Subject: Benchtop instrument for DNA and RNA purification

Hello,

We sell reagent kits to hospital and forensic laboratories. Our customers purify nucleic acids by hand with magnetic particles, and want a benchtop instrument that does 1 to 14 samples unattended, within an hour. All samples of a run follow the same program. We expect to sell 300 a year.

Our disposables exist already. The foil-sealed reagent cartridge is 137 mm long with a flange 20 mm wide. It has twelve wells, 37 mm deep. Ten are 13 mm wide; the rear two are round, 9.1 mm wide, and their seats must reach 95 °C within ten minutes. Our 1,000 µl filter tips are 90 mm long, have a 7 mm bore and need 10 N each to seat. Samples and eluates are in 1.5 and 2 ml screw-cap tubes. Programs come on a card of 85.6 x 54 x 3.3 mm. Each channel must move 50 to 1,000 µl, within 5% at 50 µl. Technicians want to load everything on the bench and then put it in.

The instrument may be 600 mm wide and must stand under a shelf at 650 mm, on a bench 750 mm deep, with its mains lead plugged in. People pass close by, so the open door must not reach outside the housing. Two people carry it: 55 kg at most.

Rooms are at 15 to 30 °C, with mains of 100 to 240 V. Laboratories wipe everything with 70% ethanol, and their rules ask for ultraviolet decontamination between runs, without exposing anyone. The door should open with one hand and under 20 N, and stay locked during a run even if somebody pulls at it with 100 N. IEC 61010-1 applies. We also need a nine-pin RS-232 port for a printer or barcode reader.

The works cost should be about 6,000 euros.

Regards

The designer's answer:

## What the disposables dictate

Fourteen tips at 10 N need 140 N, pressed down by the head and carried by the table. The cartridges are 20 mm wide, so I set the lanes at 23 mm; the outer two are 299 mm apart. A chamber 363 mm wide holds them. With two 8 mm walls, a 128 mm electronics bay and two 1.5 mm covers, the body is 510 mm wide.

Behind each other lie twelve wells, two rows of tips and two of tubes. From the rear hot well to the front tubes is 198 mm, which is the travel between table and head.

## One row, four motors

| Question | Chosen | Alternative | Why it loses |
|---|---|---|---|
| Pumping | One bar lifts 14 plungers | A 42.3 mm motor per channel | 14 x 42.3 = 592 mm in a row; no room for a housing within 600 mm. All samples share a program anyway |
| Indexing | Table slides, head only lifts | Head also travels | Gantry, pump and magnets would all travel 198 mm |
| Capturing particles | Magnets move up to the tips | Magnets beside the wells | Only 23 - 13 = 10 mm lies between wells, and the rail ledge takes 9 mm |
| Piercing foil, ejecting tips | Overtravel of the pump | Two more drives | Two more motors, drivers and sensors, against the cost aim |
| Door | Visor that swings under the hood | Side-hung door | A leaf 367 mm wide swings that far into the passage |
| Housing | Bent steel | Large mouldings | Large tools to pay for from 300 a year; steel also gives an earthed enclosure |

## A microlitre is a length of plunger

A 7 mm plunger has 38.5 mm², so 26 mm displaces 1,000 µl. The stroke is 32 mm; the rest is for air gaps. One full step of a 200-step motor on a 2 mm lead is 0.01 mm, or 0.38 µl: 0.8% of the smallest volume.

Liquid stays in the tip. Each plunger runs through a 1.5 mm O-ring in a 9.6 mm gland: (1.5 - 1.3) / 1.5 = 13% squeeze. The tip's O-ring, 1.2 mm in a 1.0 mm gap, has 17%. Above it a cone sets the tip straight. Wave washers hold the plunger heads down, to take up their play when the bar reverses.

## What happens below zero

Past its zero, the plunger bar meets two rods and lowers 14 spikes by 26 mm. With the head 92 mm down, the spikes reach 6.6 mm below the foil. The last 8.5 mm also push a stripper plate onto the tips. Springs return both.

Stripping takes 140 N, and seal drag 14 x 8 = 112 N: 252 N together. The return springs add under 30 N. The pump's motor gives 420 N mm; at 36% screw efficiency that is 2π x 420 x 0.36 / 2 = 475 N. The lift's 300 N mm gives 339 N against 140 N. A 2 mm lead also holds head and plungers without current.

This sharing has a price. Foil must be pierced before tips are picked up, and ejection lowers the spikes too. It is therefore done 76 mm down, where they stay 4 mm above the next row.

## Hot wells on a moving table

The rear wells stand in an aluminium block with a clamped 120 W mat. Block, clamp plate and 28 ml of liquid take about 680 J/K. From 15 to 95 °C that is 680 x 80 / 120 = 453 s, or 7.6 minutes before losses. Plastic posts carry the block, and a 110 °C cut-out is in series with the mat. With the cartridge rack out, the hot block can be touched. The controller must keep the door locked until it has cooled; as the lock's spring frees the door without current, the block also needs a hot-surface mark.

## A door that people pull at

The visor has a radius of 405 mm and turns 23°. Open, its top edge is 483 mm above the bench, under the 570 mm roof. About 152 mm stay clear above the sill; the cartridge rack is 96 mm tall.

Two springs carry the door and two magnets hold it shut. A solenoid pin locks one arm, 215 mm from the pivot. At 100 N on the grip, the pin holds 100 x 405 / 215 = 188 N. The grip lies 180 mm beside the locked arm, so the far pivot, 351 mm away, pulls back with 51 N, and the near one takes 188 + 51 - 100 = 139 N. At the pin's hole the arm sees 139 x 215 = 29,900 N mm, or 68 MPa; 304 yields at about 205 MPa. The door carries the two ultraviolet lamps. A switch tells the controller when it opens, to cut lamps and motors. If either fails, eyes and hands are exposed: a second switch must cut both feeds through a relay, without the controller. Both branch on the controller's board from its one 24 V inlet. A second inlet for them alone, and the relay's rating and place, have still to be worked out.

Acrylic is more easily cut, bent and cemented into this shape, but it does not tolerate ethanol. The whole door and the display window are therefore polycarbonate, which takes that wiping and stops the lamps' light too. Its joints must be tested under ethanol, and its yellowing under the lamps.

## Stiff plates, thin covers

Aluminium plates form the frame; dowels locate the walls and the gantry. The 12 mm base weighs 7.3 kg; in steel of that thickness it would be 21 kg and bring the instrument to about 62 kg. The covers carry none of the drives' forces and slide off while it stands on its feet.

| Pieces | Material | Process, and what it asks |
|---|---|---|
| Covers, rear panel | Steel DC01, 1.5 mm | Laser, brake, rolls; covers welded; powder coat. One thickness, reliefs at flange ends |
| Frame, head bars, tip rack, heater block | Aluminium 6061-T6 | Mill, anodise. Round inside corners, a row's holes in one set-up |
| Table, guards, rack plates, door arms | Stainless 304, 1 to 4 mm | Laser, bend where needed. Holes clear of bends |
| Drip tray | Stainless 304, 0.8 mm | One 6.5 mm draw; round corners, no seam |
| 15 lane rails | Aluminium 6063-T6 | Saw from one of two extruded sections, drill, tap |
| Barrels, plungers, spikes, rods | Stainless 303 | Turn; grind plungers and rods. Lead-ins for seals |
| Door skin, cheeks, lip, grip; display window | Polycarbonate, 2 to 5 mm; the grip from 25 mm | Mill, as it chars under the laser; dry the skin before its hot bend; cement |
| Bezel, card frame, flap, reader bracket | PA12 | Nylon powder printing; no tools at this volume |
| Keymat | Silicone | Compression mould; thin webs, no undercut |
| Vent filters | Foam, 3 mm | Cut from sheet |

## Bought, and bought alike

All five rails are of one profile. All four axes use the same motor frame size and 8 mm screws, and three share one mount and one nut block. Also bought are the 24 V, 200 W supply, fused inlet, fan, lamps and ballast, heater mat, display, sensors, lock, and the ball plungers that click each cartridge home.

## Order of assembly

1. Screw the supply to the base. Fit rails and motor mounts to the plates, then dowel and screw the frame together.
2. Fit feet, drip tray, heater and table.
3. Build the head aside, leak-test it and screw it to its carriages.
4. Put in the racks. Fit lamps, door, springs, lock and switch, then controller, rear panel and wiring.
5. Slide on the front cover with keys and card slot, then the rear cover.
6. Teach the positions, weigh dispensed water and test the insulation.

## Check against the brief

- **14 samples, 1,000 µl:** met; 26 of 32 mm stroke.
- **5% at 50 µl; run within an hour:** to be tested.
- **Seating at 10 N per tip:** drive met by the sum, 339 N against 140 N; the give of rack and table to be tested.
- **95 °C in ten minutes:** to be tested; 7.6 minutes before losses.
- **Cartridges and tubes:** met; 20.4 mm lanes take the 20 mm flange, 11.2 mm holes the tubes.
- **Loading on the bench:** met; both racks lift out.
- **Width 600 mm:** met, 531 mm over reader bracket and screw heads.
- **Shelf at 650 mm:** met, 570 mm with the door open or shut.
- **Bench 750 mm deep:** met, 553 mm with the plug, 635 mm with the card flap open, and about 700 mm with the lead's bend behind it.
- **Door inside the housing:** met when open; on the way up, the grip's rim passes the front by under 1 mm.
- **55 kg:** met at an estimated 48 kg; to be weighed.
- **Card and serial port:** met by a 54 mm card guide and a nine-pin socket.
- **Mains:** not shown yet; the supply must be ordered for 100 to 240 V.
- **Wiping with ethanol:** met by the surfaces, with polycarbonate at door and display window; the door's cemented joints to be tested.
- **Rooms at 15 to 30 °C:** to be tested.
- **Ultraviolet safety, IEC 61010-1:** missed with a single door switch and no mark on the hot block; to be tested once the second switch and the mark are in.
- **Ultraviolet decontamination:** not shown; the dose must be measured, also in the shadow of head and racks, and the lamps' time set by it.
- **Door under 20 N:** to be tested; estimated at 14 N.
- **100 N on the locked door:** arm met, 68 MPa against 205 MPa; solenoid and polycarbonate joints to be tested.
- **Works cost:** not costed; quotes must be set against the 6,000 euros before release. Shared drives, the pump's overtravel and a housing without large tools serve it.

Weak spots remain. The spikes are reused and dip below the foil, so they must be wiped. Nobody should do that by hand at 14 sharp points: a fresh pad, wet with a water-based disinfectant that also destroys DNA, must go in the cartridge rack's place, for the piercer to press them into. This need is missed until the pad's holder is worked out: it must bring the pad up to the foil's height, and keep it down when 14 spikes are drawn out. How clean that leaves them, and whether their steel stands it, has to be tested. The cartridge rack itself is held down only by its weight, about 11 N without cartridges, so the spikes may lift it as they leave the foil: it needs a latch. The magnets stop only 0.1 mm from the tips, which needs careful teaching. The catch magnets' pull, the squeeze of the roof's foam seal and the heater mat's lead also need testing.

The model that follows still has a single door switch, no pad for the spikes, no latch on the cartridge rack and no mark on the hot block. All four must be put right before it is released.

design.py (build123d, millimetres) builds the pieces and their assembly, and ends with product, the parts list, where each made piece names the folder of its shop programs. Its other words: bodies: what moves as one, the first standing still; joins: how the copies of a body hold; joints: a tree, each at 0 in the pose drawn; stops: copies that meet at the end of a range; couples: gears, screws, belts and cables; followers: pushed along until they touch; springs: their two ends; order: each copy with the way it comes from, and how far; show: about six seconds of the product at work; bends: pressed aside as the other moves; limbs: a latch, tab or flap that bends as part of its piece; yearly: how many are made in a year; spec: the ratings, loads, sizes and flows of such a product; harnesses: wires and cables with their ends, holds and runs, cut to length; tolerances: datums, sizes and fits that matter, by piece. Part 1 of 4:

FILE: design.py
"""Benchtop nucleic acid purifier, 14 lanes. The front is at +x, the electronics bay at -y."""
from collections import Counter
from functools import cache
from math import asin, cos, degrees, radians, sin, sqrt, tan

from build123d import *


X, Y, Z = Vector(1, 0, 0), Vector(0, 1, 0), Vector(0, 0, 1)
CUT, KEEP = Mode.SUBTRACT, Mode.INTERSECT
UP, DOWN = (Align.CENTER, Align.CENTER, Align.MIN), (Align.CENTER, Align.CENTER, Align.MAX)
PITCH = {3: 0.5, 4: 0.7, 5: 0.8, 6: 1, 8: 1, 10: 1}  # M8 and M10 are fine
CLEAR = {3: 3.4, 4: 4.5, 5: 5.5, 6: 6.6}
HEAD_ROOM = {3: 6, 4: 7.5}
EDGE_BREAK = 0.25  # on the cut edges that a hand meets

# Covers. They and the frame are drawn about the rear edge's middle, on the bench.
SHEET, BEND, GAP = 1.5, 3, 0.4  # BEND is the outer radius
HALF, FLOOR, REAR_TOP, ROOF = 255, 24, 451.5, 19
FRONT_C, FRONT_R, FRONT_ARC = Vector(-314, 169), 800, (27.8, -8.8)
NOSE_R, CHIN_R, CHIN_END = 47, 22, 448
SEAM_C, SEAM_R = Vector(-320, 168), 667
HEM, REAR_HEM, ROOF_HEM_Z, HOOD_HEM = 10, 26, 424, 16
SEAM_LIP, SEAM_SEAL, SEAM_HALF, LUG_X, LUG_BACK, LUG_W = (-8, 7.5, 22, 12), (12, 10.8), 251, 449, 8, 20  # the lip's rear edge, web, front edge and depth; the foam strip as squeezed
SILL_Z, SILL_BACK, SILL_OPEN, SILL_SIDES, SILL_LIP = 123, 348, 456, (-105, 233), 14
HOOD_Z, DOOR_Y, RECESS_W, RECESS_X, RECESS_LEAN = 349, 68, 112, 468, 5
VENT_W, FILTER_T = 4, 3
VENTS = {"upper": (22, [(26, 432.5), (26, 397), (26, 362)], [(227, 502.5), (246, 468.5), (262.5, 433.5)]),  # count, first and last slot
         "lower": (32, [(26, 123), (26, 88.5), (26, 54)], [(316, 132.5), (313, 93), (307.5, 54)])}
FOOT_X, FOOT_Y, FOOT_H, FOOT_GRIP = (30, 428), 235, FLOOR + SHEET, 10.5
NECK_D, NECK_H = 18, 2.5  # the covers' hems slide past the feet's necks
SEAM_SCREWS = (340, 306), (313, 400)  # left, right
SEAT_RELIEF = 0.3  # behind the cover, so that the flush head bears on the sheet
BRACKET_AT, BRACKET_SIZE = (417, 80), (78, 52, 4)
PANEL_Y, PANEL_Z, PANEL_SIZE = -186.5, 432.5, (96, 176)
DISPLAY_Z, WINDOW, DISPLAY_DEEP, LED_Z, LED_APART = 464.5, (85, 40), 12.5, 504, 63
KEYS_Z, KEY, KEY_PITCH, KEY_DEEP, KEYMAT_T, KEYBOARD = 397, 12, 15.5, 4, 3, (82, 90)
DOME_D, DOME_T, DOME_RISE = 10, 0.06, 0.3  # a snap dome under each key
KEY_WEB, KEY_WEB_T, PIP_D, PIP_PRESS = 1.25, 0.5, (3, 7), 0.04  # silicone of 40 Shore A; each key's pip bears on its dome
KEYS = [((c - 1.5) * KEY_PITCH, (2 - r) * KEY_PITCH, KEY) for r in range(5) for c in range(4) if r < 4 or c > 1] + [(-KEY_PITCH, -2 * KEY_PITCH, KEY + KEY_PITCH)]
CARD_Y, CARD_Z, CARD_COVER, CARD_SEAT, CARD_PROUD, CARD_DEEP, FLAP_PIN = -225, 177, (20, 108), 5, 17, 66.5, (0, -34.5, 11)
CARD_UP, CARD = 6, (3.3, 54, 85.6)

# Frame
PLATE, BASE_T, BASE_FRONT, WALL_TOP = 8, 12, 454, 440
DOWEL, DOWEL_SEAT, DOWEL_SLIP = (4, 16), 3.98, 4.02
BASE_Z = FLOOR + SHEET + BASE_T
MID, CHAMBER = 64, 363
LEFT, RIGHT = MID - CHAMBER / 2, MID + CHAMBER / 2
WALL_FRONT, RIGHT_FRONT = 350, 330
GANTRY_X, GANTRY_Z, SHELF_Z, SHELF_BACK, SHELF_HALF = 180, 164, 168, 55, 70
GUARD_X, GUARD_Z, GUARD_REACH, GUARD_SLOPE, GUARD_T = (55, 319), (129, 144), 14.5, 30, 1
CABLE_HOLES, CABLE_HOLE_D, HEATER_HOLE_D, PLUG_HOLE_D = [(152, 412), (202, 412), (45, 230)], 30, 8, 20
SUPPLY_AT, SUPPLY_UP, BOARD_AT, BOARD, BOARD_OFF = (205, -190), 10, (225, 320), (180, 130), 10
INLET_AT, FAN_AT, DATA_AT, EARTH_AT = (-195, 143), (-190, 370), (-195, 250), (-228, 80)
ROCKER_AT, ROCKER_TILT, POLES = Pos(0, 14, 2), 9, [Pos(0, y) for y in (-3.5, 3.5)]  # the inlet's two-pole switch
BLADE, BLADE_DEEP, BLADE_TILT, BLADE_POST = (10, 4, 0.6), 8.5, 8, 3  # the contact blades' ridges lie so far under the rocker's pivot
ROCKER_HEELS, ROCKER_STEM, ROCKER_PLUNGER = [(-8.2, -3), (8.2, -3)], (4.4, 6.8), (2.4, 4.5)  # a plunger slides in each of the rocker's stems
ROCKER_SPRING, ROCKER_SPRING_L = dict(wire=0.35, outer=2.3, active_coils=8, free_length=6.3), 5  # about 3 N on each plunger
FRAME_EARTH, TOOTHED_T, LUG_T, EARTH_WASHER_T = Pos(75, -232, BASE_Z), 0.5, 1, 0.9

# Slides: one rail size, and one drive of mount, motor and nut block
RAIL_H, RAIL_PITCH, CARRIAGE_HOLES = 16, 40, 25
SCREW_OFF, MOUNT, BLOCK_T, BLOCK_W, SLOT_W, MOTOR_HOLES, NUT_HOLES = 24, 48, 12, 24, 42, 31, 8
TABLE_TRAVEL, LIFT_TRAVEL, MAGNET_TRAVEL, DRAW, OVERTRAVEL = 198, 103, 34, 32, 26
TABLE_RAIL_Z, TABLE_CARRIAGE_X, LIFT_RAILS, LIFT_CARRIAGE_Z, MAGNET_CARRIAGE_X = 76, 320, 80, 402, 97

# Worktable
LANE, LANES, TUBE_HOLE = 23, 14, 11.2  # holes for 1.5 and 2 ml screw-cap tubes
LANE_Y = [(k - (LANES - 1) / 2) * LANE for k in range(LANES)]
ROWS, RACK_X, RACK_HALF, RACK_Z, RACK_T, RIDGE = (430, 408, 391, 374), (355, 444), 166, 123, 6, 6
TABLE_X, TABLE_T, DECK_Z, CHEEK_Z, TABLE_HALF = (205, 443), 2, 52, 117, CHAMBER / 2 - RAIL_H
SHIM = 0.5  # picked from 0.1 to 1 to take up the bent table's width
LEGS = [(x, MID + y) for x in (365, 421) for y in (-6 * LANE, 6 * LANE)]
COMB_X, COMB_T, COMB_HALF, COMB_TABS, EAR_Z = (216, 351), 2, 162.5, (-130, 100), (76, 108)
LANE_X = COMB_X[0] + COMB_T / 2, COMB_X[1] - COMB_T / 2
LANE_MID, LANE_HALF = sum(LANE_X) / 2, (LANE_X[1] - LANE_X[0]) / 2
LEDGE_Z, SHOULDER_Z, CAP_Z, LANE_SCREW_Z = 122, 131.4, (133, 136), 126  # a cartridge's flange runs between a rail's ledge and its cap
LEDGE_W, WEB_W, CAP_W, LEAD_IN_D = 9, 2.6, 6, 5
SIDE_WALL, SIDE_LIP, SIDE_LIP_Z = (-1.5, 0.5), -4, (140, 143)  # the outer rails' finger lips
CARTRIDGE_X, HOT_WELL_D = (LANE_X[0], 354), 9.1
DETENT_PAST, DETENT_OFF, DETENT_BALL, DETENT_STROKE = 1.8, 4.75, 2.5, 0.8  # its ball clicks in behind the front hot well, its sleeve stops a reversed cartridge
DETENT_SPRING, DETENT_SPRING_L = dict(wire=0.45, outer=2.4, active_coils=7.75, free_length=6.65), 6  # 4 N with the ball out, 9 N with it in
WELLS, HOT_WELLS = [342 - 9.5 * k for k in range(10)], (244, 232)
HEATER_X, HEATER_Z, HEATER_HALF, POCKET_D, POCKET_DEEP = (224, 251), (87, 116), 157, 9.4, 22
MAT, MAT_PLATE_T = (300, 25, 1.5), 2
TRAY_X, TRAY_HALF, TRAY_T, TRAY_RIM, TRAY_CORNER, TRAY_BEND, TRAY_ROOM, PIN_SEAT = (198, 424), 160, 0.8, 6.5, 12, 3.2, 1.9, 2.98
KNOB_D, KNOB_L = 8, 16  # the transport knob's shoulder

# Pipettor head, drawn about the middle of the row of adapter ends
NOZZLE_X, NOZZLE_Z = HOT_WELLS[-1], 233
BAR_X, BAR_HALF, HEAD_HALF = (-28, 18), 162, 128
LOWER_Z, UPPER_Z, DRIVE_Z, TOP_Z = (33, 49), (92, 104), (134, 149), 187
DRIVE_T = DRIVE_Z[1] - DRIVE_Z[0]
BARREL_D, SHANK_D, BARREL_TOP, BORE_D, BORE_END, AIR_D, GLAND_D, GLAND_DEEP = 13, 10, 98, 7.3, 33, 3, 9.6, 2
NOZZLE_D, NOZZLE_L, NOZZLE_END, GROOVE_D, GROOVE_Z = 7, 12, 4.2, 5, (2.4, 4)
TIP_ON, TIP_TAPER = 8, 0.07  # above its O-ring the adapter is a cone, on which the tip seats straight
PLUNGER_D, PLUNGER_L, PLUNGER_HEAD, WAVE_GAP = 7, 87, (10, 3), 0.7  # 7 x 26 displaces 1000 microlitres, the rest of the draw is for air gaps
PLUNGER_END = DRIVE_Z[1] - WAVE_GAP - PLUNGER_L
SPIKE_X, SPIKE_END, PIERCER_T, EJECTOR_X, EJECTOR_T, ROD_D, ROD_Y, ROD_TAP = -20, 11, 8, 9, 3, 6, 4 * LANE, 11
PIERCER_ROD, EJECTOR_ROD, ROD_WASHER = (LOWER_Z[0], 130), (NOZZLE_L, 112.5), 0.8
ROD_SPRING, CLIP_Z, CLIP_GROOVE, CLIP_T = dict(wire=0.6, outer=8.5, active_coils=11, free_length=55), 90, 5, 0.7  # DIN 6799
GUIDE_X, GUIDE_Y, GUIDE_SEAT, BUSH_SEAT, DRIVE_X, KEEPER_T = -16, 6 * LANE, 7.97, 15.02, -14, 2  # the shafts of 8 h6 are pressed in, their ball bushes bonded
MAGNET, MAGNET_SEAT, MAGNET_BAR_X, MAGNET_HALF, CARRIER_BACK, CARRIER_HALF = (5, 15, 15), 3, (182, 192), 159, 75, 58
MAGNET_Z = SHELF_Z - RAIL_H - PLATE / 2  # the bar passes 2 over the tubes

# Door: a visor that swings up under the hood
PIVOT, DOOR_R, DOOR_T, DOOR_TOP, DOOR_SWING, DOOR_HALF = Vector(80, 168), 405, 4, 28, 23, 183.5
CHEEK_T, CHEEK_BACK, LIP_Z, GRIP_Z, GRIP = 5, 322, 125, 152, (112, 30, 20)
ARM_T, ARM_W, ARM_OFF, ARM_SCREWS = 4, 26, 4, [(334, 150), (334, 186), (368, 168)]
CHEEK_Y = CHAMBER / 2 - ARM_OFF - ARM_T - CHEEK_T  # inner faces, from the middle
CATCHES, CATCH_MAGNET, CUP_D = [(469, -94), (469, 231)], (6, 3), 10
LOCK_X, REED_X, SPRING_LOW, SPRING_HIGH, SPRING_OFF = 295, 255, Vector(145, 168), Vector(120, 425), 16
LOCK_PIN, LOCK_STROKE, ARM_TIES, CHEEK_TIE = 6, 8, (276, 195, 112), (340, 250)
DOOR_SPRING = dict(wire=1.5, outer=14, active_coils=66, free_length=123)  # the pair lifts 1.2 to 1.3 times the door's weight
LAMP_X, LAMP_Z, LAMP_APART, LAMP_L, REFLECTOR_W, REFLECTOR_T = 392, 305, 28, 288, 68, 1


def way(angle):
    return Vector(cos(radians(angle)), sin(radians(angle)))


def meet(p, a, q, b):
    """Where the line through p at angle a meets the line through q at angle b."""
    return p + way(a) * ((q - p).cross(way(b)).Z / way(a).cross(way(b)).Z)


def arc_x(z, centre=FRONT_C, r=FRONT_R):
    return centre.X + sqrt(r * r - (z - centre.Y) ** 2)


def facing(normal, points):
    return [Location(Plane(p, z_dir=normal)) for p in points]


def grid(place, xs, ys, z=0):
    return [place * Pos(x, y, z) for x in xs for y in ys]


def both(v):
    return -v, v


def side(y):
    """The plane for a side view at y; it extrudes toward -y."""
    return Plane.XZ.offset(-y)


def on_front(y, z, centre=FRONT_C, r=FRONT_R):
    """The plane that touches the curved front at y, z: x to the right, y up, z outward."""
    n = way(degrees(asin((z - centre.Y) / r)))
    return Plane((arc_x(z, centre, r), y, z), x_dir=Y, z_dir=(n.X, 0, n.Y))


def on_walls(x, z, inward=0):
    """A place on each wall's inner face, z toward the chamber."""
    return facing(Y, [(x, LEFT + inward, z)]) + facing(-Y, [(x, RIGHT - inward, z)])


def flipped(places, z=0):
    return [p * Pos(0, 0, z) * Rot(180, 0, 0) for p in places]


def lifted(places, z):
    return [p * Pos(0, 0, z) for p in places]


# Places. A screw's place lies in the face of the piece that it enters, z toward its head.
EAVE = Vector(0, REAR_TOP)
UNDER_EAVE = EAVE + way(ROOF - 90) * BEND
SEAM_ALONG = (SEAM_C - UNDER_EAVE).dot(way(ROOF)) + sqrt(SEAM_R**2 - (SEAM_C - UNDER_EAVE).dot(way(ROOF + 90)) ** 2)
SEAM_FOOT = arc_x(FLOOR + BEND, SEAM_C, SEAM_R)
SEAM = Plane(side(SEAM_HALF).location * Pos(EAVE) * Rot(0, 0, ROOF) * Pos(SEAM_ALONG, -SHEET))  # under the roof's seam, x up the slope
PANEL, DISPLAY, KEYPAD, CARD_SLOT = on_front(PANEL_Y, PANEL_Z), on_front(PANEL_Y, DISPLAY_Z), on_front(PANEL_Y, KEYS_Z), on_front(CARD_Y, CARD_Z)
LEDS = [on_front(PANEL_Y + y, LED_Z).location for y in both(LED_APART / 2)]
HEAD = Pos(NOZZLE_X, MID, NOZZLE_Z)
INLET, FAN, DATA, EARTH = (Plane((SHEET, y, z), x_dir=-Y, z_dir=-X).location for y, z in (INLET_AT, FAN_AT, DATA_AT, EARTH_AT))
EARTH_SEATS = flipped([EARTH], -SHEET) + [FRAME_EARTH]  # each takes a toothed washer, the ring terminal and a spring washer
SUPPLY = Pos(*SUPPLY_AT, BASE_Z + SUPPLY_UP) * Rot(0, 0, 180)
CONTROLLER = Plane((BOARD_AT[0], LEFT - PLATE - BOARD_OFF, BOARD_AT[1]), x_dir=X, z_dir=-Y).location
BOARD_HOLES = grid(Pos(), both(BOARD[0] / 2 - 5) + (0,), both(BOARD[1] / 2 - 5))
KEYBOARD_HOLES = grid(Pos(), both(KEYBOARD[0] / 2 - 5), both(KEYBOARD[1] / 2 - 5))
KEYBOARD_AT = KEYPAD.location * Pos(0, 0, -KEY_DEEP - KEYMAT_T - 1.6)

# Drives of table, head and magnets: the motor's face on its plate, x along the screw; the nut block's distance; the travel
DRIVES = [(Plane((335, LEFT - PLATE, 105), x_dir=-X, z_dir=-Y).location, 61, TABLE_TRAVEL),
          (Plane((GANTRY_X - PLATE, MID, 385), x_dir=-Z, z_dir=-X).location, 25, LIFT_TRAVEL),
          (Pos(62, MID + 40, SHELF_Z + PLATE), 28, MAGNET_TRAVEL)]
MOTOR_KINDS = {"Table": (8, 300), "Lift": (2, 150), "Magnet": (2, 100), "Pump": (2, 100)}  # lead and length of the screw
MOTOR_L = {"Table": 40, "Lift": 40, "Magnet": 40, "Pump": 48}
MOUNTS = [at * Pos(0, 0, SCREW_OFF) * Rot(0, 90, 0) for at, _, _ in DRIVES]
BLOCKS = [m * Pos(0, 0, near) for m, (_, near, _) in zip(MOUNTS, DRIVES)]
BLOCK_REACH = SCREW_OFF + PLATE + RAIL_H
MOUNT_FEET = facing(X, [(SCREW_OFF, y, PLATE / 2) for y in both(8)])
BLOCK_FEET = facing(X, [(BLOCK_REACH, y, BLOCK_T / 2) for y in both(6)])
MOTOR_BOLTS = grid(Pos(), both(MOTOR_HOLES / 2), both(MOTOR_HOLES / 2))
NUT_BOLTS = [Rot(0, 0, 45 + 90 * k) * Pos(NUT_HOLES, 0, 0) for k in range(4)]
PUMP_MOTOR, PUMP_NUT = flipped([Pos(DRIVE_X, 0, TOP_Z + PLATE), Pos(DRIVE_X, 0, DRIVE_Z[1])])
MOTORS = [MOUNTS[0] * Rot(0, 0, -90), MOUNTS[1] * Rot(0, 0, 180), MOUNTS[2], HEAD * PUMP_MOTOR * Rot(0, 0, 180)]
NUTS = BLOCKS + [HEAD * PUMP_NUT]
SENSORS = (facing(-Y, [(20, LEFT - PLATE, TABLE_RAIL_Z)]) + facing(-X, [(GANTRY_X - PLATE, MID - 45, 414)])
           + [Pos(CARRIER_BACK + 3, MID - 40, SHELF_Z + PLATE), HEAD * Pos(DRIVE_X, -50, TOP_Z + PLATE)])

# Rails: the middle of the seat, x along it; the length; the carriage's distance from the middle
RAILS = {"Table": ([Plane((220, y, TABLE_RAIL_Z), x_dir=X, z_dir=n).location for y, n in ((LEFT, Y), (RIGHT, -Y))], 260, TABLE_CARRIAGE_X - 220),
         "Lift": ([Plane((GANTRY_X, MID + y, 315), x_dir=Z, z_dir=X).location for y in both(LIFT_RAILS)], 240, LIFT_CARRIAGE_Z - 315),
         "Magnet": ([Plane((115, MID, SHELF_Z), x_dir=X, z_dir=-Z).location], 110, MAGNET_CARRIAGE_X - 115)}
CARRIAGES = {k: [at * Pos(off, 0, 0) for at in seats] for k, (seats, _, off) in RAILS.items()}
CARRIAGE_GRID = grid(Pos(), both(CARRIAGE_HOLES / 2), both(CARRIAGE_HOLES / 2), RAIL_H)
CARRIAGE_BOLTS = {k: [at * b for at in seats for b in CARRIAGE_GRID] for k, seats in CARRIAGES.items()}


def rail_holes(length):
    count = (length - 12) // RAIL_PITCH + 1
    return [Pos((k - (count - 1) / 2) * RAIL_PITCH, 0, 0) for k in range(count)]


RAIL_BOLTS = {k: [at * b for at in seats for b in rail_holes(length)] for k, (seats, length, _) in RAILS.items()}
MOUNT_BOLTS = [[at * b for b in MOUNT_FEET] for at in MOUNTS]
BLOCK_BOLTS = [[at * b for b in BLOCK_FEET] for at in BLOCKS]
WALL_BOLTS = facing(-Z, [(x, LEFT - PLATE / 2, BASE_Z) for x in (60, 200, 320)])
EDGE_BOLTS = facing(Y, [(x, RIGHT, BASE_Z - 5) for x in (60, 200, 320)])
GANTRY_BOLTS = [flipped([p for z in (250, 340, 425) for p in on_walls(GANTRY_X - PLATE / 2, z)[k:k + 1]]) for k in (0, 1)]
SHELF_BOLTS = facing(X, [(GANTRY_X - PLATE, MID + y, SHELF_Z + PLATE / 2) for y in both(25) + both(58)])
REAR_BOLTS = [facing(-X, [(2 * SHEET, y, z) for z in (150, 290)]) for y in (LEFT - PLATE / 2, RIGHT + PLATE / 2)] + [facing(-X, [(2 * SHEET, y, BASE_Z - 6) for y in (-190, MID)])]
EAVE_BOLTS = facing(-X, [(2 * SHEET, y, WALL_TOP - 8) for y in (LEFT - PLATE / 2, RIGHT + PLATE / 2)])
FLANGE_BOLTS = facing(-X, [(2 * SHEET, REAR_HEM - HALF - 8, z) for z in (55, 250)])
SIDE_BOLTS = facing(Y, [(x, HALF - SHEET, 55) for x in (60, 300)])
LUG_BOLTS = grid(Pos(0, MID, BASE_Z), [LUG_X], both(5 * LANE))
KNOB_PARK, KNOB_LOCK = facing(-X, [(2 * SHEET, LEFT - PLATE / 2, 220)]), [Pos(ROWS[0], MID + 4 * LANE, BASE_Z)]  # for transport the knob pins the table's deck to the base
WALL_PINS, EDGE_PINS = facing(-Z, [(x, LEFT - PLATE / 2, BASE_Z) for x in (80, 300)]), facing(Y, [(x, RIGHT, BASE_Z - 5) for x in (80, 300)])
GANTRY_PINS = [flipped([on_walls(GANTRY_X - PLATE / 2, z)[k] for z in (275, 400)]) for k in (0, 1)]
BAR_PINS = [facing(-X, [(BAR_X[0], y, sum(z) / 2) for y in both(3 * LANE)]) for z in (LOWER_Z, UPPER_Z)]
GUARDS = [Pos(sum(GUARD_X) / 2, y) * Rot(0, 0, a) for y, a in ((LEFT, 0), (RIGHT, 180))]
GUARD_HOLES = facing(Y, [(x, 0, GUARD_Z[1] - 5) for x in (-112, 0, 112)])
GUARD_BOLTS = [at * p for at in GUARDS for p in GUARD_HOLES]
FOOT_BOLTS = facing(-Z, [(x, y, FLOOR + SHEET) for x in FOOT_X for y in both(FOOT_Y)])
SEAM_BOLTS = facing(-Y, [(SEAM_SCREWS[0][0], SHEET - HALF, SEAM_SCREWS[0][1])]) + facing(Y, [(SEAM_SCREWS[1][0], HALF - SHEET, SEAM_SCREWS[1][1])])
POST = facing(-Y, [(SEAM_SCREWS[0][0], LEFT - PLATE, SEAM_SCREWS[0][1])])
SUPPLY_BOLTS = flipped(grid(SUPPLY, both(75), both(25)))
ROCKER = INLET * ROCKER_AT * Rot(0, -ROCKER_TILT, 0)
ROCKER_REACH = (BLADE_DEEP * cos(radians(BLADE_TILT)) - ROCKER_PLUNGER[0] / 2) / cos(radians(BLADE_TILT + ROCKER_TILT)) + ROCKER_PLUNGER[0] / 2  # to the plungers' tips, at rest
ROCKER_SEAT, ROCKER_STOP = ROCKER_PLUNGER[1] - ROCKER_REACH, ROCKER_AT.position.Z + Vector(ROCKER_HEELS[0]).dot(way(90 - ROCKER_TILT))
STANDOFFS = [CONTROLLER * p * Pos(0, 0, -BOARD_OFF) for p in BOARD_HOLES]
INLET_BOLTS, FAN_BOLTS, DATA_BOLTS = grid(INLET, both(20), [0]), grid(FAN, both(25), both(25), -SHEET), grid(DATA, both(12.5), [0], -SHEET)
BAR_BOLTS = [facing(-X, [(BAR_X[0], y, sum(z) / 2) for y in both(2 * LANE) + both(5 * LANE)]) for z in (LOWER_Z, UPPER_Z)]
TOP_BOLTS = grid(Pos(), [BAR_X[0] - PLATE / 2], both(2 * LANE) + both(5 * LANE), TOP_Z)
KEEPER_Y = 80.5
KEEPER_HOLES = grid(Pos(), [3], [k * LANE for k in (-2.5, -0.5, 0.5, 2.5)])
KEEPERS = grid(Pos(), [0], both(KEEPER_Y), DRIVE_Z[1])
KEEPER_BOLTS = [at * b for at in KEEPERS for b in KEEPER_HOLES]
PIERCER_RODS, EJECTOR_RODS, GUIDES = grid(Pos(), [SPIKE_X], both(ROD_Y)), grid(Pos(), [EJECTOR_X], both(ROD_Y)), grid(Pos(), [GUIDE_X], both(GUIDE_Y))
BARRELS, SPIKES = grid(Pos(), [0], LANE_Y), grid(Pos(), [SPIKE_X], LANE_Y)
MAGNET_BOLTS = facing(X, [(MAGNET_BAR_X[0], MID + y, MAGNET_Z) for y in both(2 * LANE)])
HEATER_POSTS = facing(-Z, [(238, MID + y, HEATER_Z[0]) for y in (-6 * LANE, 0, 6 * LANE)])
HEATER_PROBES = facing(-Z, [(238, MID + y, HEATER_Z[0]) for y in (-4 * LANE, -2 * LANE)])  # cut-out, thermistor
MAT_AT = Plane((HEATER_X[0], MID, HEATER_Z[0] + MAT[1] / 2), x_dir=Y, z_dir=-X).location
MAT_HOLES = grid(Pos(), [3 * k * LANE for k in range(-2, 3)], [0])
MAT_BOLTS = [MAT_AT * p for p in MAT_HOLES]
LANE_RAILS = [Pos(LANE_MID, MID + y + LANE / 2) for y in LANE_Y[:-1]]
SIDE_RAILS = [Pos(LANE_MID, MID) * Rot(0, 0, a) * Pos(0, -LANES * LANE / 2) for a in (0, 180)]
SIDE_SCREW_Y = (SIDE_WALL[0] + LEDGE_W / 2) / 2
LANE_SCREW_Y = [y + LANE / 2 for y in LANE_Y[:-1]] + [*both(LANES * LANE / 2 - SIDE_SCREW_Y)]
LANE_BOLTS = [p for x, n in zip(LANE_X, (-X, X)) for p in facing(n, [(x, MID + y, LANE_SCREW_Z) for y in LANE_SCREW_Y])]
DETENT_X = HOT_WELLS[0] + DETENT_PAST
DETENTS = facing(Y, [(DETENT_X, MID + y - DETENT_OFF, LANE_SCREW_Z) for y in LANE_Y])
DETENT_IN = round(sqrt(((HOT_WELL_D + DETENT_BALL) / 2) ** 2 - DETENT_PAST**2) - DETENT_OFF - DETENT_BALL / 2 + DETENT_STROKE, 2)  # with a cartridge home
DETENT_FLOOR = DETENT_STROKE - DETENT_BALL / 2 - sqrt((DETENT_BALL / 2) ** 2 - (DETENT_SPRING["outer"] / 2 - DETENT_SPRING["wire"]) ** 2) - DETENT_SPRING_L  # the spring's seat in the sleeve
TRAY_PINS = grid(Pos(0, MID, BASE_Z), (260, 400), both(TRAY_HALF + TRAY_ROOM)) + grid(Pos(0, MID, BASE_Z), (TRAY_X[0] - TRAY_ROOM, TRAY_X[1] + TRAY_ROOM), [0])
PIVOTS = on_walls(*tuple(PIVOT)[:2])
BUFFERS = on_walls(*tuple(PIVOT + way(DOOR_SWING) * 200 + way(DOOR_SWING + 90) * (ARM_W / 2 + 5))[:2])
HIGH_POSTS, LOW_POSTS = on_walls(*tuple(SPRING_HIGH)[:2]), on_walls(*tuple(SPRING_LOW)[:2], ARM_OFF + ARM_T)
CHEEK_BOLTS = [p for x, z in ARM_SCREWS for p in on_walls(x, z, ARM_OFF + ARM_T)]
REFLECTOR_HOLES = [(LAMP_X + x, LAMP_Z + 10) for x in both(20)]
REFLECTOR_NUTS = [p for x, z in REFLECTOR_HOLES for p in on_walls(x, z, CHAMBER / 2 - CHEEK_Y + REFLECTOR_T)]
HOLDERS = [Pos(LAMP_X, MID, LAMP_Z - REFLECTOR_T) * Rot(0, 0, a) * Pos(0, -LAMP_L / 2 - 5.5, 0) for a in (0, 180)]  # IEC 60081: 288.3 at most over the caps
HOLDER_BOLTS = [p for at in HOLDERS for p in grid(at, both(20), [0])]
BALLAST = Pos(LAMP_X, MID, LAMP_Z)
LOCK, REED = (facing(-Y, [(x, LEFT - PLATE, PIVOT.Y)]) for x in (LOCK_X, REED_X))
GROMMETS = facing(-Y, [(x, LEFT - PLATE, z) for x, z in CABLE_HOLES])
HEATER_HOLE = facing(-Y, [(BLOCK_BOLTS[0][0].position.X, MID - TABLE_HALF, 87)])
CARD_BOLTS = flipped([CARD_SLOT.location.inverse() * on_front(CARD_Y, CARD_Z + v).location for v in both(47)])
SOCKET_BOLTS = flipped(grid(Pos(0, CARD_UP), [0], both(32), -CARD_DEEP))
DISPLAY_BOLTS = flipped(grid(DISPLAY.location, both(46.5), both(27.5), -DISPLAY_DEEP))
KEYBOARD_BOLTS = flipped([KEYBOARD_AT * p for p in KEYBOARD_HOLES], 1.6)
DOOR_SPRING_L = (SPRING_HIGH - SPRING_LOW).length - 4


# Features that many pieces share
def block(xs, ys, zs, mode=Mode.ADD):
    with Locations((min(xs), min(ys), min(zs))):
        Box(*(abs(b - a) for a, b in (xs, ys, zs)), align=Align.MIN, mode=mode)


def area(us, vs, mode=Mode.ADD):
    with Locations((min(us), min(vs))):
        Rectangle(abs(us[1] - us[0]), abs(vs[1] - vs[0]), align=Align.MIN, mode=mode)


def rounds(places, d, z0, z1, mode=Mode.ADD):
    with Locations(*lifted(places, min(z0, z1))):
        Cylinder(d / 2, abs(z1 - z0), align=UP, mode=mode)


def bore(places, d, z0, z1):
    rounds(places, d, z0, z1, CUT)


def tapped(places, d, depth):
    """Blind threads; the drill goes on past them."""
    bore(places, d, 0, -depth)
    bore(places, d - PITCH[d], 0, -depth - 3 * PITCH[d])


def dowelled(places):
    bore(places, DOWEL_SLIP, 0, -DOWEL[1] / 2 - 2)


def tie_places(*hosts):
    return [at for host, at in TIES.values() if host in hosts]


def counterbored(places, d, grip, thickness=PLATE):
    bore(places, CLEAR[d], 0, thickness)
    bore(places, HEAD_ROOM[d], grip, thickness)


def countersunk(places, z):
    """Seats for M4 countersunk heads that end flush at z."""
    with Locations(*lifted(places, z)):
        Cone(2, 4.5, 2.5, align=DOWN, mode=CUT)


def flank(points, t=SHEET):
    """The section of a bent sheet: its outer line turns left at each point (u, v, outer radius)."""
    corners, radii = [Vector(*p[:2]) for p in points], [p[2] for p in points[1:-1]]
    normals = [Z.cross(b - a).normalized() for a, b in zip(corners, corners[1:])]
    inner = [p + (m + n) * (t / (1 + m.dot(n))) for p, m, n in zip(corners, normals[:1] + normals, normals + normals[-1:])]
    with BuildSketch() as section:
        with BuildLine():
            FilletPolyline(*corners, radius=radii)
            FilletPolyline(*inner, radius=[r - t for r in radii])
            Line(corners[0], inner[0])
            Line(corners[-1], inner[-1])
        make_face()
    return section.sketch


def bent(plane, points, length, t=SHEET):
    add(Solid.extrude(plane * flank(points, t).face(), plane.z_dir * length))


def brushed(sheet, edge, drawn=lambda e: e.length > 35):
    """A sheet with the cut edges of both its faces broken; with edge 0, as it leaves laser and brake."""
    skins = sheet.faces().filter_by(lambda f: 2 * f.area > SHEET * sum(e.length for e in f.edges()))
    rims = [e for e, count in Counter(e for f in skins for e in f.edges()).items() if count == 1 and drawn(e)]
    return chamfer(rims, edge) if edge else sheet


def turned(profile):
    """A round piece from its half section (radius, z)."""
    with BuildPart() as piece:
        with BuildSketch(Plane.XZ):
            Polygon(*profile, align=None)
        revolve(axis=Axis.Z)
    return piece.part


def tube(d, bore_d, length):
    return turned([(bore_d / 2, 0), (d / 2, 0), (d / 2, length), (bore_d / 2, length)])


def drive_slot(k):
    """The nut block's way through its plate; the slot's ends are the slide's stops."""
    at, near, travel = DRIVES[k]
    with BuildPart() as slot:
        with BuildSketch(Plane(at * Pos(near + (travel + BLOCK_T) / 2, 0, 0))):
            RectangleRounded(travel + BLOCK_T, SLOT_W, 6)
        extrude(amount=-PLATE)
    add(slot.part, mode=CUT)
    counterbored(MOUNT_BOLTS[k], 4, 3.6)
    bore(SENSORS[k:k + 1], 8, 0, -PLATE)


# Covers
def front_corner(a, b):
    """The corner between the front's tangents at angles a and b, with the front's radius."""
    p = meet(FRONT_C + way(a) * FRONT_R, a + 90, FRONT_C + way(b) * FRONT_R, b + 90)
    return p.X, p.Y, FRONT_R


def front_level(a, z):
    """Where the front's tangent at angle a reaches the height z."""
    return tuple(meet(FRONT_C + way(a) * FRONT_R, a + 90, Vector(0, z), 0))[:2]


NOSE = (*tuple(meet(EAVE, ROOF, FRONT_C + way(FRONT_ARC[0]) * FRONT_R, FRONT_ARC[0] + 90))[:2], NOSE_R)
CHIN = (*front_level(FRONT_ARC[1], FLOOR), CHIN_R)
SEAM_TOP = tuple(EAVE + way(ROOF) * (SEAM_ALONG + GAP))[:2]


@cache
def outline(front=None):
    """The side view; with front, only what lies before (True) or behind (False) the seam."""
    gap = GAP if front else 0
    with BuildSketch() as view:
        with BuildLine():
            FilletPolyline((0, FLOOR), CHIN[:2], front_corner(*FRONT_ARC)[:2], NOSE[:2], EAVE, radius=[CHIN_R, FRONT_R, NOSE_R])
            Line(EAVE, (0, FLOOR))
        make_face()
        with BuildSketch(mode=Mode.PRIVATE) as rear:
            with Locations(SEAM_C):
                Circle(SEAM_R + gap)
            with Locations(UNDER_EAVE):
                Rectangle(SEAM_ALONG + gap, 10, rotation=ROOF, align=Align.MIN)
            area((0, SEAM_FOOT + gap), (0, FLOOR + BEND))
        if front is not None:
            add(rear.sketch, mode=CUT if front else KEEP)
    return view.sketch


def hem(sign, xs):
    """The flange that a side turns in under the base, outside the feet."""
    points = [(sign * (HALF - HEM), FLOOR), (sign * HALF, FLOOR, BEND), (sign * HALF, FLOOR + 2 * BEND)]
    bent(Plane.YZ.offset(xs[0]), points[::sign], xs[1] - xs[0])


def vent_slots(name):
    """The slots change evenly from a straight one to an arc that follows the seam."""
    count, first, last = VENTS[name]
    lines = [[Vector(a) + (Vector(b) - Vector(a)) * k / (count - 1) for a, b in zip(first, last)] for k in range(count)]
    return [Face(Wire([Edge.make_three_point_arc(*p) if k else Edge.make_line(p[0], p[2])]).offset_2d(VENT_W / 2)) for k, p in enumerate(lines)]


def make_rear_cover(edge=EDGE_BREAK):
    slots = vent_slots("upper") + vent_slots("lower")
    slope = Vector(way(ROOF).X, 0, way(ROOF).Y)
    start = BEND * tan(radians(45 - ROOF / 2))
    with BuildPart() as cover:
        with BuildSketch(side(SHEET - HALF)):
            add(outline(False))
            with Locations(UNDER_EAVE):
                Rectangle(600, 20, rotation=ROOF, align=(Align.CENTER, Align.MIN), mode=CUT)
            area((BEND, 600), (FLOOR + BEND, 600), KEEP)
            add(slots, mode=CUT)
        extrude(amount=SHEET)
        bent(Plane(Z * REAR_TOP + slope * start, x_dir=Y, z_dir=slope), [(HALF - SHEET, 0), (-HALF, 0, BEND), (-HALF, -BEND - 1)], SEAM_ALONG - start - GAP)
        bent(side(HALF - SHEET), [tuple(EAVE + way(ROOF) * 10), (0, REAR_TOP, BEND), (0, ROOF_HEM_Z)], 2 * HALF - SHEET - REAR_HEM - 2)
        bent(Plane.XY.offset(FLOOR + 2 * BEND), [(0, REAR_HEM - HALF), (0, -HALF, BEND), (2 * BEND, -HALF)], REAR_TOP - FLOOR - 4 * BEND)
        hem(-1, (2 * BEND, SEAM_FOOT))
        bore(EAVE_BOLTS, CLEAR[4], 0, 2 * SHEET)
        bore(FLANGE_BOLTS, CLEAR[4] + 0.5, 0, 2 * SHEET)
    notch = Vector(BEND, REAR_HEM / 2 - HALF, REAR_TOP)  # between the two rear flanges
    return brushed(cover.part, edge, lambda e: e.length > 20 and (e.center() - notch).length > BEND)


def make_right_cover(edge=EDGE_BREAK):
    with BuildPart() as cover:
        with BuildSketch(side(HALF)):
            add(outline(False))
            area((0, 600), (FLOOR + BEND, 600), KEEP)
        extrude(amount=SHEET)
        hem(1, (2 * BEND, SEAM_FOOT))
        bore(SIDE_BOLTS, CLEAR[4] + 0.5, 0, SHEET)
    return brushed(cover.part, edge)


def make_seam_lip():  # welded under the hood, it carries the foam strip that the roof's edge closes on
    rear, web, front, deep = SEAM_LIP
    with BuildPart() as lip:
        bent(Plane.XY, [(front, 0), (web, 0, BEND), (web, -deep / 2 - 0.5)], 2 * SEAM_HALF)
        bent(Plane.XY, [(rear, -deep), (web + SHEET, -deep, BEND), (web + SHEET, 0.5 - deep / 2)], 2 * SEAM_HALF)
    return lip.part


def make_cover_lug():  # two hold the sill to the base, two tuck the rear cover behind the column's side
    chin = Vector(CHIN[0] - CHIN_R * tan(radians(45 + FRONT_ARC[1] / 2)), FLOOR + CHIN_R)
    with BuildPart() as lug:
        with BuildSketch() as view:
            area((-LUG_BACK, arc_x(BASE_Z, chin, CHIN_R - SHEET) - LUG_X), both(LUG_W / 2))
            fillet(view.vertices(), 2)
            Circle(CLEAR[4] / 2 + 0.25, mode=CUT)
        extrude(amount=SHEET)
    return lug.part


def front_side(sign, top):
    """A side of the front cover up to the height top, with a relief where its flange ends."""
    with BuildPart() as panel:
        with BuildSketch(side(sign * HALF + (SHEET if sign < 0 else 0))):
            add(outline(True))
            area((0, 600), (0, top), KEEP)
            area((0, CHIN_END), (0, FLOOR + BEND), CUT)
            with Locations((CHIN_END - 1, FLOOR)):
                SlotOverall(10, 2, rotation=90, mode=CUT)
        extrude(amount=SHEET)
        hem(sign, (SEAM_FOOT + 2 * GAP, CHIN_END - 2))
        bore(SEAM_BOLTS[:1], 7, 0, SHEET)
        countersunk(SEAM_BOLTS[:1], SHEET)
    return panel.part


def make_column_side(edge=EDGE_BREAK):
    return brushed(front_side(-1, 600), edge)


def make_sill_side():
    return front_side(1, SILL_Z)


def make_hood_side(edge=EDGE_BREAK):
    with BuildPart() as panel:
        with BuildSketch(side(HALF)):
            add(outline(True))
            area((0, 600), (HOOD_Z, 600), KEEP)
        extrude(amount=SHEET)
        bore(SEAM_BOLTS[1:], 7, 0, SHEET)
        countersunk(SEAM_BOLTS[1:], SHEET)
    return brushed(panel.part, edge)


def make_column_wall(edge=EDGE_BREAK):
    with BuildPart() as wall:
        with BuildSketch(side(LEFT)):
            add(outline(True))
            area((0, WALL_FRONT + 0.5), (0, WALL_TOP + 1), CUT)
            area((0, BASE_FRONT + 1), (0, BASE_Z + 0.5), CUT)
        extrude(amount=SHEET)
        with BuildSketch(SEAM):
            area((SEAM_LIP[0], SEAM_LIP[2] + 1), (0, -SEAM_LIP[3] - 1))
        extrude(amount=2 * SEAM_HALF, mode=CUT)
    return brushed(wall.part, edge)


def make_column_front(edge=EDGE_BREAK):
    with BuildPart() as skin:
        bent(side(LEFT - SHEET), [(CHIN_END, FLOOR), CHIN, front_corner(*FRONT_ARC), NOSE, SEAM_TOP], HALF + LEFT - 2 * SHEET)
        with BuildSketch(PANEL):
            RectangleRounded(PANEL_SIZE[0] + GAP, PANEL_SIZE[1] + 2 * GAP, 8 + GAP / 2)
        with BuildSketch(CARD_SLOT):
            with Locations((0, CARD_UP)):
                RectangleRounded(10.5, 72.5, 1)
        extrude(amount=-10, mode=CUT)
        bore([CARD_SLOT.location * p for p in CARD_BOLTS], 2.7, -3, 3)
    return brushed(skin.part, edge)


def make_hood(edge=EDGE_BREAK):
    end = degrees(asin((HOOD_Z + 8 - FRONT_C.Y) / FRONT_R))
    x, z = front_level(end, HOOD_Z)
    with BuildPart() as hood:
        bent(side(HALF - SHEET), [(x - HOOD_HEM, z), (x, z, BEND), front_corner(FRONT_ARC[0], end), NOSE, SEAM_TOP], HALF - SHEET - LEFT)
    return brushed(hood.part, edge)


def make_sill_front():
    end = degrees(asin((SILL_Z - 8 - FRONT_C.Y) / FRONT_R))
    with BuildPart() as front:
        bent(side(0), [(CHIN_END, FLOOR), CHIN, front_corner(end, FRONT_ARC[1]), front_level(end, SILL_Z - SHEET - 0.15)], DOOR_Y - RECESS_W / 2 - LEFT)
    return front.part


def make_sill_recess():
    back = Plane((RECESS_X, DOOR_Y, SILL_Z), x_dir=-Y, z_dir=(sin(radians(RECESS_LEAN)), 0, cos(radians(RECESS_LEAN))))
    with BuildPart() as recess:
        bent(back.offset(-110), [(-RECESS_W / 2, 30), (-RECESS_W / 2, -SHEET, BEND), (RECESS_W / 2, -SHEET, BEND), (RECESS_W / 2, 30)], 115)
        with BuildSketch(side(HALF)):
            add(outline())
            area((0, 600), (FLOOR + 4, SILL_Z - SHEET), KEEP)
        extrude(amount=2 * HALF, mode=KEEP)
    return recess.part


def make_sill_top(edge=EDGE_BREAK):
    (left, right), low = SILL_SIDES, SILL_Z - SILL_LIP
    with BuildPart() as top:
        with BuildSketch(Plane.XY.offset(SILL_Z)):
            area((SILL_BACK, arc_x(SILL_Z)), (LEFT, HALF - SHEET))
            area((0, SILL_OPEN + BEND), (left - BEND, right + BEND), CUT)
            with Locations((RECESS_X + 20, DOOR_Y)):
                RectangleRounded(40, RECESS_W - 2 * SHEET, SHEET, mode=CUT)
            with Locations(*CATCHES):
                Circle(CUP_D / 2 + 0.15, mode=CUT)
        extrude(amount=-SHEET)
        bent(side(right), [(SILL_OPEN + 2 * BEND, SILL_Z), (SILL_OPEN, SILL_Z, BEND), (SILL_OPEN, low)], right - left)
        bent(Plane.YZ.offset(SILL_BACK), [(left, low), (left, SILL_Z, BEND), (left - 2 * BEND, SILL_Z)], SILL_OPEN - SILL_BACK - SILL_LIP)
        bent(Plane.YZ.offset(SILL_BACK), [(right + 2 * BEND, SILL_Z), (right, SILL_Z, BEND), (right, low)], SILL_OPEN - SILL_BACK - SILL_LIP)
    return brushed(top.part, edge)


def make_rear_panel(edge=EDGE_BREAK):
    with BuildPart() as panel:
        block((SHEET, 2 * SHEET), (9 - HALF, HALF - SHEET - 0.2), (FLOOR + 2, REAR_TOP - 3.5))
        with BuildSketch(Plane(INLET)):
            RectangleRounded(27.5, 47.5, 2)  # IEC 60320 C14 inlet with switch and fuse
        with BuildSketch(Plane(DATA)):
            RectangleRounded(20.5, 11.4, 2)  # D-sub, 9 pins, mounted from behind
            SlotOverall(28.2, 3.2)
        with BuildSketch(Plane(FAN)):
            for y, length in ((0, 56), (6, 54), (12, 50), (18, 42), (24, 26)):
                with Locations((0, y), (0, -y)):
                    SlotOverall(length, VENT_W)
        extrude(amount=-SHEET, mode=CUT)
        bore(sum(REAR_BOLTS, EAVE_BOLTS) + FAN_BOLTS + KNOB_PARK, CLEAR[4], 0, SHEET)
        bore(INLET_BOLTS + tie_places("Rear panel-1"), CLEAR[3], 0, -SHEET)
        bore(FLANGE_BOLTS, 5.4, 0, SHEET)  # for clinch nuts M4
        bore([EARTH], 4, 0, -SHEET)
    return brushed(panel.part, edge, lambda e: e.length > 20)

def vent_filter(name):
    _, first, last = VENTS[name]
    with BuildPart() as pad:
        with BuildSketch(side(SHEET - HALF + FILTER_T)):
            Polygon(first[2], last[2], last[0], first[0], align=None)
            offset(amount=8)
        extrude(amount=FILTER_T)
    return pad.part


def make_upper_filter():
    return vent_filter("upper")


def make_lower_filter():
    return vent_filter("lower")


FOOT = [(2.75, 0), (NECK_D / 2, 0), (NECK_D / 2, NECK_H), (15, NECK_H), (13.6, FOOT_H - 2), (11.6, FOOT_H), (5, FOOT_H), (5, FOOT_GRIP), (2.75, FOOT_GRIP)]


def make_foot():
    return turned(FOOT)


POST_D, POST_L = 20, HALF - SHEET + LEFT - PLATE


def make_cover_post():
    with BuildPart() as post:
        Cylinder(POST_D / 2, POST_L, align=UP)
        tapped([Pos(0, 0, POST_L)] + flipped([Pos()]), 4, 12)
        countersunk([Pos()], POST_L + SHEET - SEAT_RELIEF)
    return post.part


def make_reader_bracket():
    w, h, t = BRACKET_SIZE
    with BuildPart() as bracket:
        Box(w, h, t, align=UP)
        chamfer(bracket.edges().group_by(Axis.Z)[-1], 0.6)
        bore(grid(Pos(), both(29), both(16.5)), 5, 0, t)
        with BuildSketch(Plane.YZ.offset(-17.5), Plane.YZ.offset(13)) as cheek:
            Polygon((-24, t), (22, t), (20, 12), (-6, 18), (-24, 18), align=None)
            fillet(cheek.vertices().filter_by(lambda v: v.Y > t + 1), 5)
        extrude(amount=4.5)
        with BuildSketch(Plane.YZ.offset(-13)):  # the saddle, and the web above it
            with BuildLine():
                Polyline((12, t + 1), (12, t), (-23, t), (-23, 11))
                ThreePointArc((-23, 11), (-18.5, 16.5), (-12.5, 14))
                RadiusArc((-12.5, 14), (12, t + 1), -35)
            make_face()
            area((16, 17.5), (t, 11))
        extrude(amount=26)
        rounds(facing(X, [(0, -17, 11)]), 7, -19.5, 19.5)  # trunnions for the reader's cradle
    return bracket.part


def front_drum(depth):
    """All that lies more than depth behind the front's face."""
    return Solid.make_cylinder(FRONT_R - depth, 2 * HALF, Plane((FRONT_C.X, HALF, FRONT_C.Y), x_dir=-X, z_dir=-Y))


def make_panel_bezel():
    inside, skin, face = front_drum(4), front_drum(SHEET), front_drum(-0.5)
    with BuildPart() as bezel:
        with BuildSketch(PANEL.offset(2)):
            RectangleRounded(PANEL_SIZE[0] + 20, PANEL_SIZE[1] + 16, 10)  # the flange is bonded behind the column's front
        extrude(amount=-16)
        add(skin, mode=KEEP)
        with BuildSketch(PANEL.offset(2)):
            RectangleRounded(*PANEL_SIZE, 8)
        extrude(amount=-16)
        add(face, mode=KEEP)
        add(inside, mode=CUT)
        with BuildSketch(KEYPAD.offset(-KEY_DEEP)):
            Rectangle(KEYBOARD[0] + 2, KEYBOARD[1] + 2)
        extrude(amount=-3, mode=CUT)
        with BuildSketch(KEYPAD.offset(2)):
            for u, v, w in KEYS:
                with Locations((u, v)):
                    RectangleRounded(w + 0.8, KEY + 0.8, 2.4)
        with BuildSketch(DISPLAY.offset(2)):
            RectangleRounded(WINDOW[0] - 7, WINDOW[1] - 10, 2)
        extrude(amount=-10, mode=CUT)
        with BuildSketch(DISPLAY.offset(2)):
            RectangleRounded(WINDOW[0] + 0.6, WINDOW[1] + 0.6, 4.3)
        extrude(amount=-3.5, mode=CUT)
        rounds(KEYBOARD_BOLTS, 6, 0, -KEYMAT_T - 0.5)
        rounds(DISPLAY_BOLTS, 6, 0, 5 - DISPLAY_DEEP - 1)
        bore(KEYBOARD_BOLTS, 1.8, 0, -5.7)
        bore(DISPLAY_BOLTS, 1.8, 0, -7)
        bore(LEDS, 3.2, 2, -6)
    return bezel.part


def make_display_window():
    with BuildPart() as window:
        with BuildSketch():
            RectangleRounded(*WINDOW, 4)
        extrude(amount=2)
    return window.part


def make_keymat():
    with BuildPart() as mat:
        with BuildSketch():
            RectangleRounded(KEYBOARD[0] - 17, KEYBOARD[1] - 8, 2)
        extrude(amount=KEYMAT_T)
        with BuildSketch(Plane.XY.offset(KEYMAT_T)):
            for u, v, w in KEYS:
                with Locations((u, v)):
                    RectangleRounded(w, KEY, 2)
        extrude(amount=KEY_DEEP + 1.2)
        with BuildSketch():  # each key hangs on a thin web over its dome
            for u, v, w in KEYS:
                with Locations((u, v)):
                    RectangleRounded(w + 2 * KEY_WEB, KEY + 2 * KEY_WEB, 2 + KEY_WEB)
        extrude(amount=KEYMAT_T - KEY_WEB_T, mode=CUT)
        with Locations(*[(u, v, KEYMAT_T - KEY_WEB_T) for u, v, _ in KEYS]):
            Cone(PIP_D[0] / 2, PIP_D[1] / 2, KEYMAT_T - KEY_WEB_T - DOME_RISE - DOME_T + PIP_PRESS, align=DOWN)
    return mat.part


DOME_R = (DOME_D**2 / 4 + DOME_RISE**2) / (2 * DOME_RISE)


def make_key_dome():  # it stands on the board's ring, and snaps through onto the middle pad
    with BuildPart() as dome:
        with BuildSketch(Plane.XZ):
            with Locations((0, DOME_RISE - DOME_R)):
                Circle(DOME_R + DOME_T)
                Circle(DOME_R, mode=CUT)
            area((0, DOME_D / 2), (0, DOME_D), KEEP)
        revolve(axis=Axis.Z)
    return dome.part


def bare_board(size, holes, d):
    with BuildPart() as board:
        with BuildSketch():
            Rectangle(*size)
        extrude(amount=1.6)
        bore(holes, d, 0, 1.6)
    return board.part


def make_key_board():
    return bare_board(KEYBOARD, KEYBOARD_HOLES, 2.7)


def make_controller():
    return bare_board(BOARD, BOARD_HOLES, 3.2)


def card_cover():
    """The round-ended black block of which frame and flap are the two parts."""
    with BuildPart() as cover:
        with BuildSketch(Plane.XY.offset(-3)):
            SlotOverall(CARD_COVER[1], CARD_COVER[0], rotation=90)
        extrude(amount=CARD_PROUD + 3)
        fillet(cover.edges().group_by(Axis.Z)[-1], 2)
    return cover.part


def make_card_frame():
    cover, drum, (_, v, w) = card_cover(), CARD_SLOT.to_local_coords(front_drum(0)), FLAP_PIN
    with BuildPart() as frame:
        add(cover)
        add(drum, mode=CUT)
        block(both(20), (v - CARD_PROUD + w, 60), (CARD_SEAT, 20), CUT)  # the step that is left stops the open flap
        block(both(3.7), (v - 7, v + 4), (0, w))
        rounds(facing(X, [FLAP_PIN]), 8, -3.7, 3.7)
        bore(facing(X, [FLAP_PIN]), 3.1, -4, 4)
        block(both(5), (CARD_UP - 36, CARD_UP + 36), (-CARD_DEEP, 1))  # the card's guide
        with BuildSketch(Plane.XY.offset(CARD_SEAT)):
            with Locations((0, CARD_UP)):
                Rectangle(CARD[0] + 0.7, CARD[1] + 0.8)  # for a card of 54 x 3.3
        extrude(amount=-CARD_DEEP - CARD_SEAT, mode=CUT)
        with BuildSketch(Plane.XY.offset(CARD_SEAT)):
            with Locations((0, CARD_UP)):
                Rectangle(CARD[0] + 2.7, CARD[1] + 2.8)
        extrude(amount=-1.5, taper=45, mode=CUT)
        bore(CARD_BOLTS, 1.8, 1, -5.6)
        bore(SOCKET_BOLTS, 2.4, 0, -9)
        bore([Pos(0, 40, CARD_SEAT)], 5.1, 0, -2)
    return frame.part


def make_card_flap():
    cover, (_, v, w) = card_cover(), FLAP_PIN
    with BuildPart() as flap:
        add(cover)
        with BuildSketch(Plane.YZ.offset(-20)):
            area((v, 60), (CARD_SEAT, CARD_PROUD))
            with Locations((v, w)):
                Circle(CARD_PROUD - w - 0.3)
        extrude(amount=40, mode=KEEP)
        block(both(4), (v - 7, v + 5), (0, 20), CUT)
        block(both(6), (CARD_UP - 29, CARD_UP + 29), (0, CARD_PROUD - 2), CUT)
        bore(facing(X, [FLAP_PIN]), 3.3, -10, 10)
        bore([Pos(0, 40, CARD_SEAT)], 5.1, 0, 2)
    return flap.part


# Frame
def make_base(edge=EDGE_BREAK):
    with BuildPart() as base:
        block((2 * SHEET, BASE_FRONT), (BEND - HALF, RIGHT), (BASE_Z - BASE_T, BASE_Z))
        if edge:
            chamfer(base.edges().filter_by(Plane.XY), edge)
        counterbored(WALL_BOLTS, 4, 3.6, BASE_T)
        counterbored(lifted(SUPPLY_BOLTS, SUPPLY_UP), 4, 7, BASE_T)
        tapped(EDGE_BOLTS + REAR_BOLTS[2], 4, 10)
        dowelled(EDGE_PINS)
        bore(WALL_PINS, DOWEL_SEAT, 0, BASE_T)
        bore(tie_places("Base-1"), 3, 0, -BASE_T)
        bore(LUG_BOLTS + KNOB_LOCK + [FRAME_EARTH], 4, 0, -BASE_T)
        bore(FOOT_BOLTS, 5, 0, -BASE_T)
        bore(TRAY_PINS, PIN_SEAT, 0, -BASE_T)
        chamfer(base.edges().filter_by(GeomType.CIRCLE).group_by(Axis.Z)[0], EDGE_BREAK)  # the instrument is carried by its underside
    return base.part


def wall_holes(k):
    """What the left (0) and the right (1) wall both carry."""
    counterbored(GANTRY_BOLTS[k], 4, 3.6)
    tapped(REAR_BOLTS[k] + EAVE_BOLTS[k:k + 1], 4, 10)
    bore(GANTRY_PINS[k], DOWEL_SEAT, 0, PLATE)
    bore(RAIL_BOLTS["Table"] + GUARD_BOLTS, 3, 0, -PLATE)
    bore(PIVOTS, 6, 0, -PLATE)
    bore(BUFFERS, 5, 0, -PLATE)
    bore(HIGH_POSTS, 4, 0, -PLATE)


def make_left_wall():
    with BuildPart() as wall:
        block((2 * SHEET, WALL_FRONT), (LEFT - PLATE, LEFT), (BASE_Z, WALL_TOP))
        wall_holes(0)
        drive_slot(0)
        tapped(WALL_BOLTS + KNOB_PARK, 4, 10)
        dowelled(WALL_PINS)
        counterbored(flipped(POST), 4, 3.6)
        bore(STANDOFFS + tie_places("Left wall-1"), 3, 0, -PLATE)
        bore(LOCK, 10, 0, -PLATE)
        bore(REED, 8, 0, -PLATE)
        bore(GROMMETS, CABLE_HOLE_D, 0, -PLATE)
    return wall.part


def make_right_wall():
    with BuildPart() as wall:
        with BuildSketch(side(RIGHT + PLATE)) as view:
            area((2 * SHEET, RIGHT_FRONT), (FLOOR + BEND, WALL_TOP))
            area((2 * SHEET, WALL_FRONT), (FLOOR + BEND, SILL_Z - 5))
            fillet(view.vertices().sort_by_distance((RIGHT_FRONT, SILL_Z - 5))[0], 6)
        extrude(amount=PLATE)
        wall_holes(1)
        counterbored(EDGE_BOLTS, 4, 3.6)
        bore(EDGE_PINS, DOWEL_SEAT, 0, PLATE)
        bore(SEAM_BOLTS[1:] + SIDE_BOLTS, 4, 0, -PLATE)
        countersunk(SEAM_BOLTS[1:], SHEET - SEAT_RELIEF)
    return wall.part
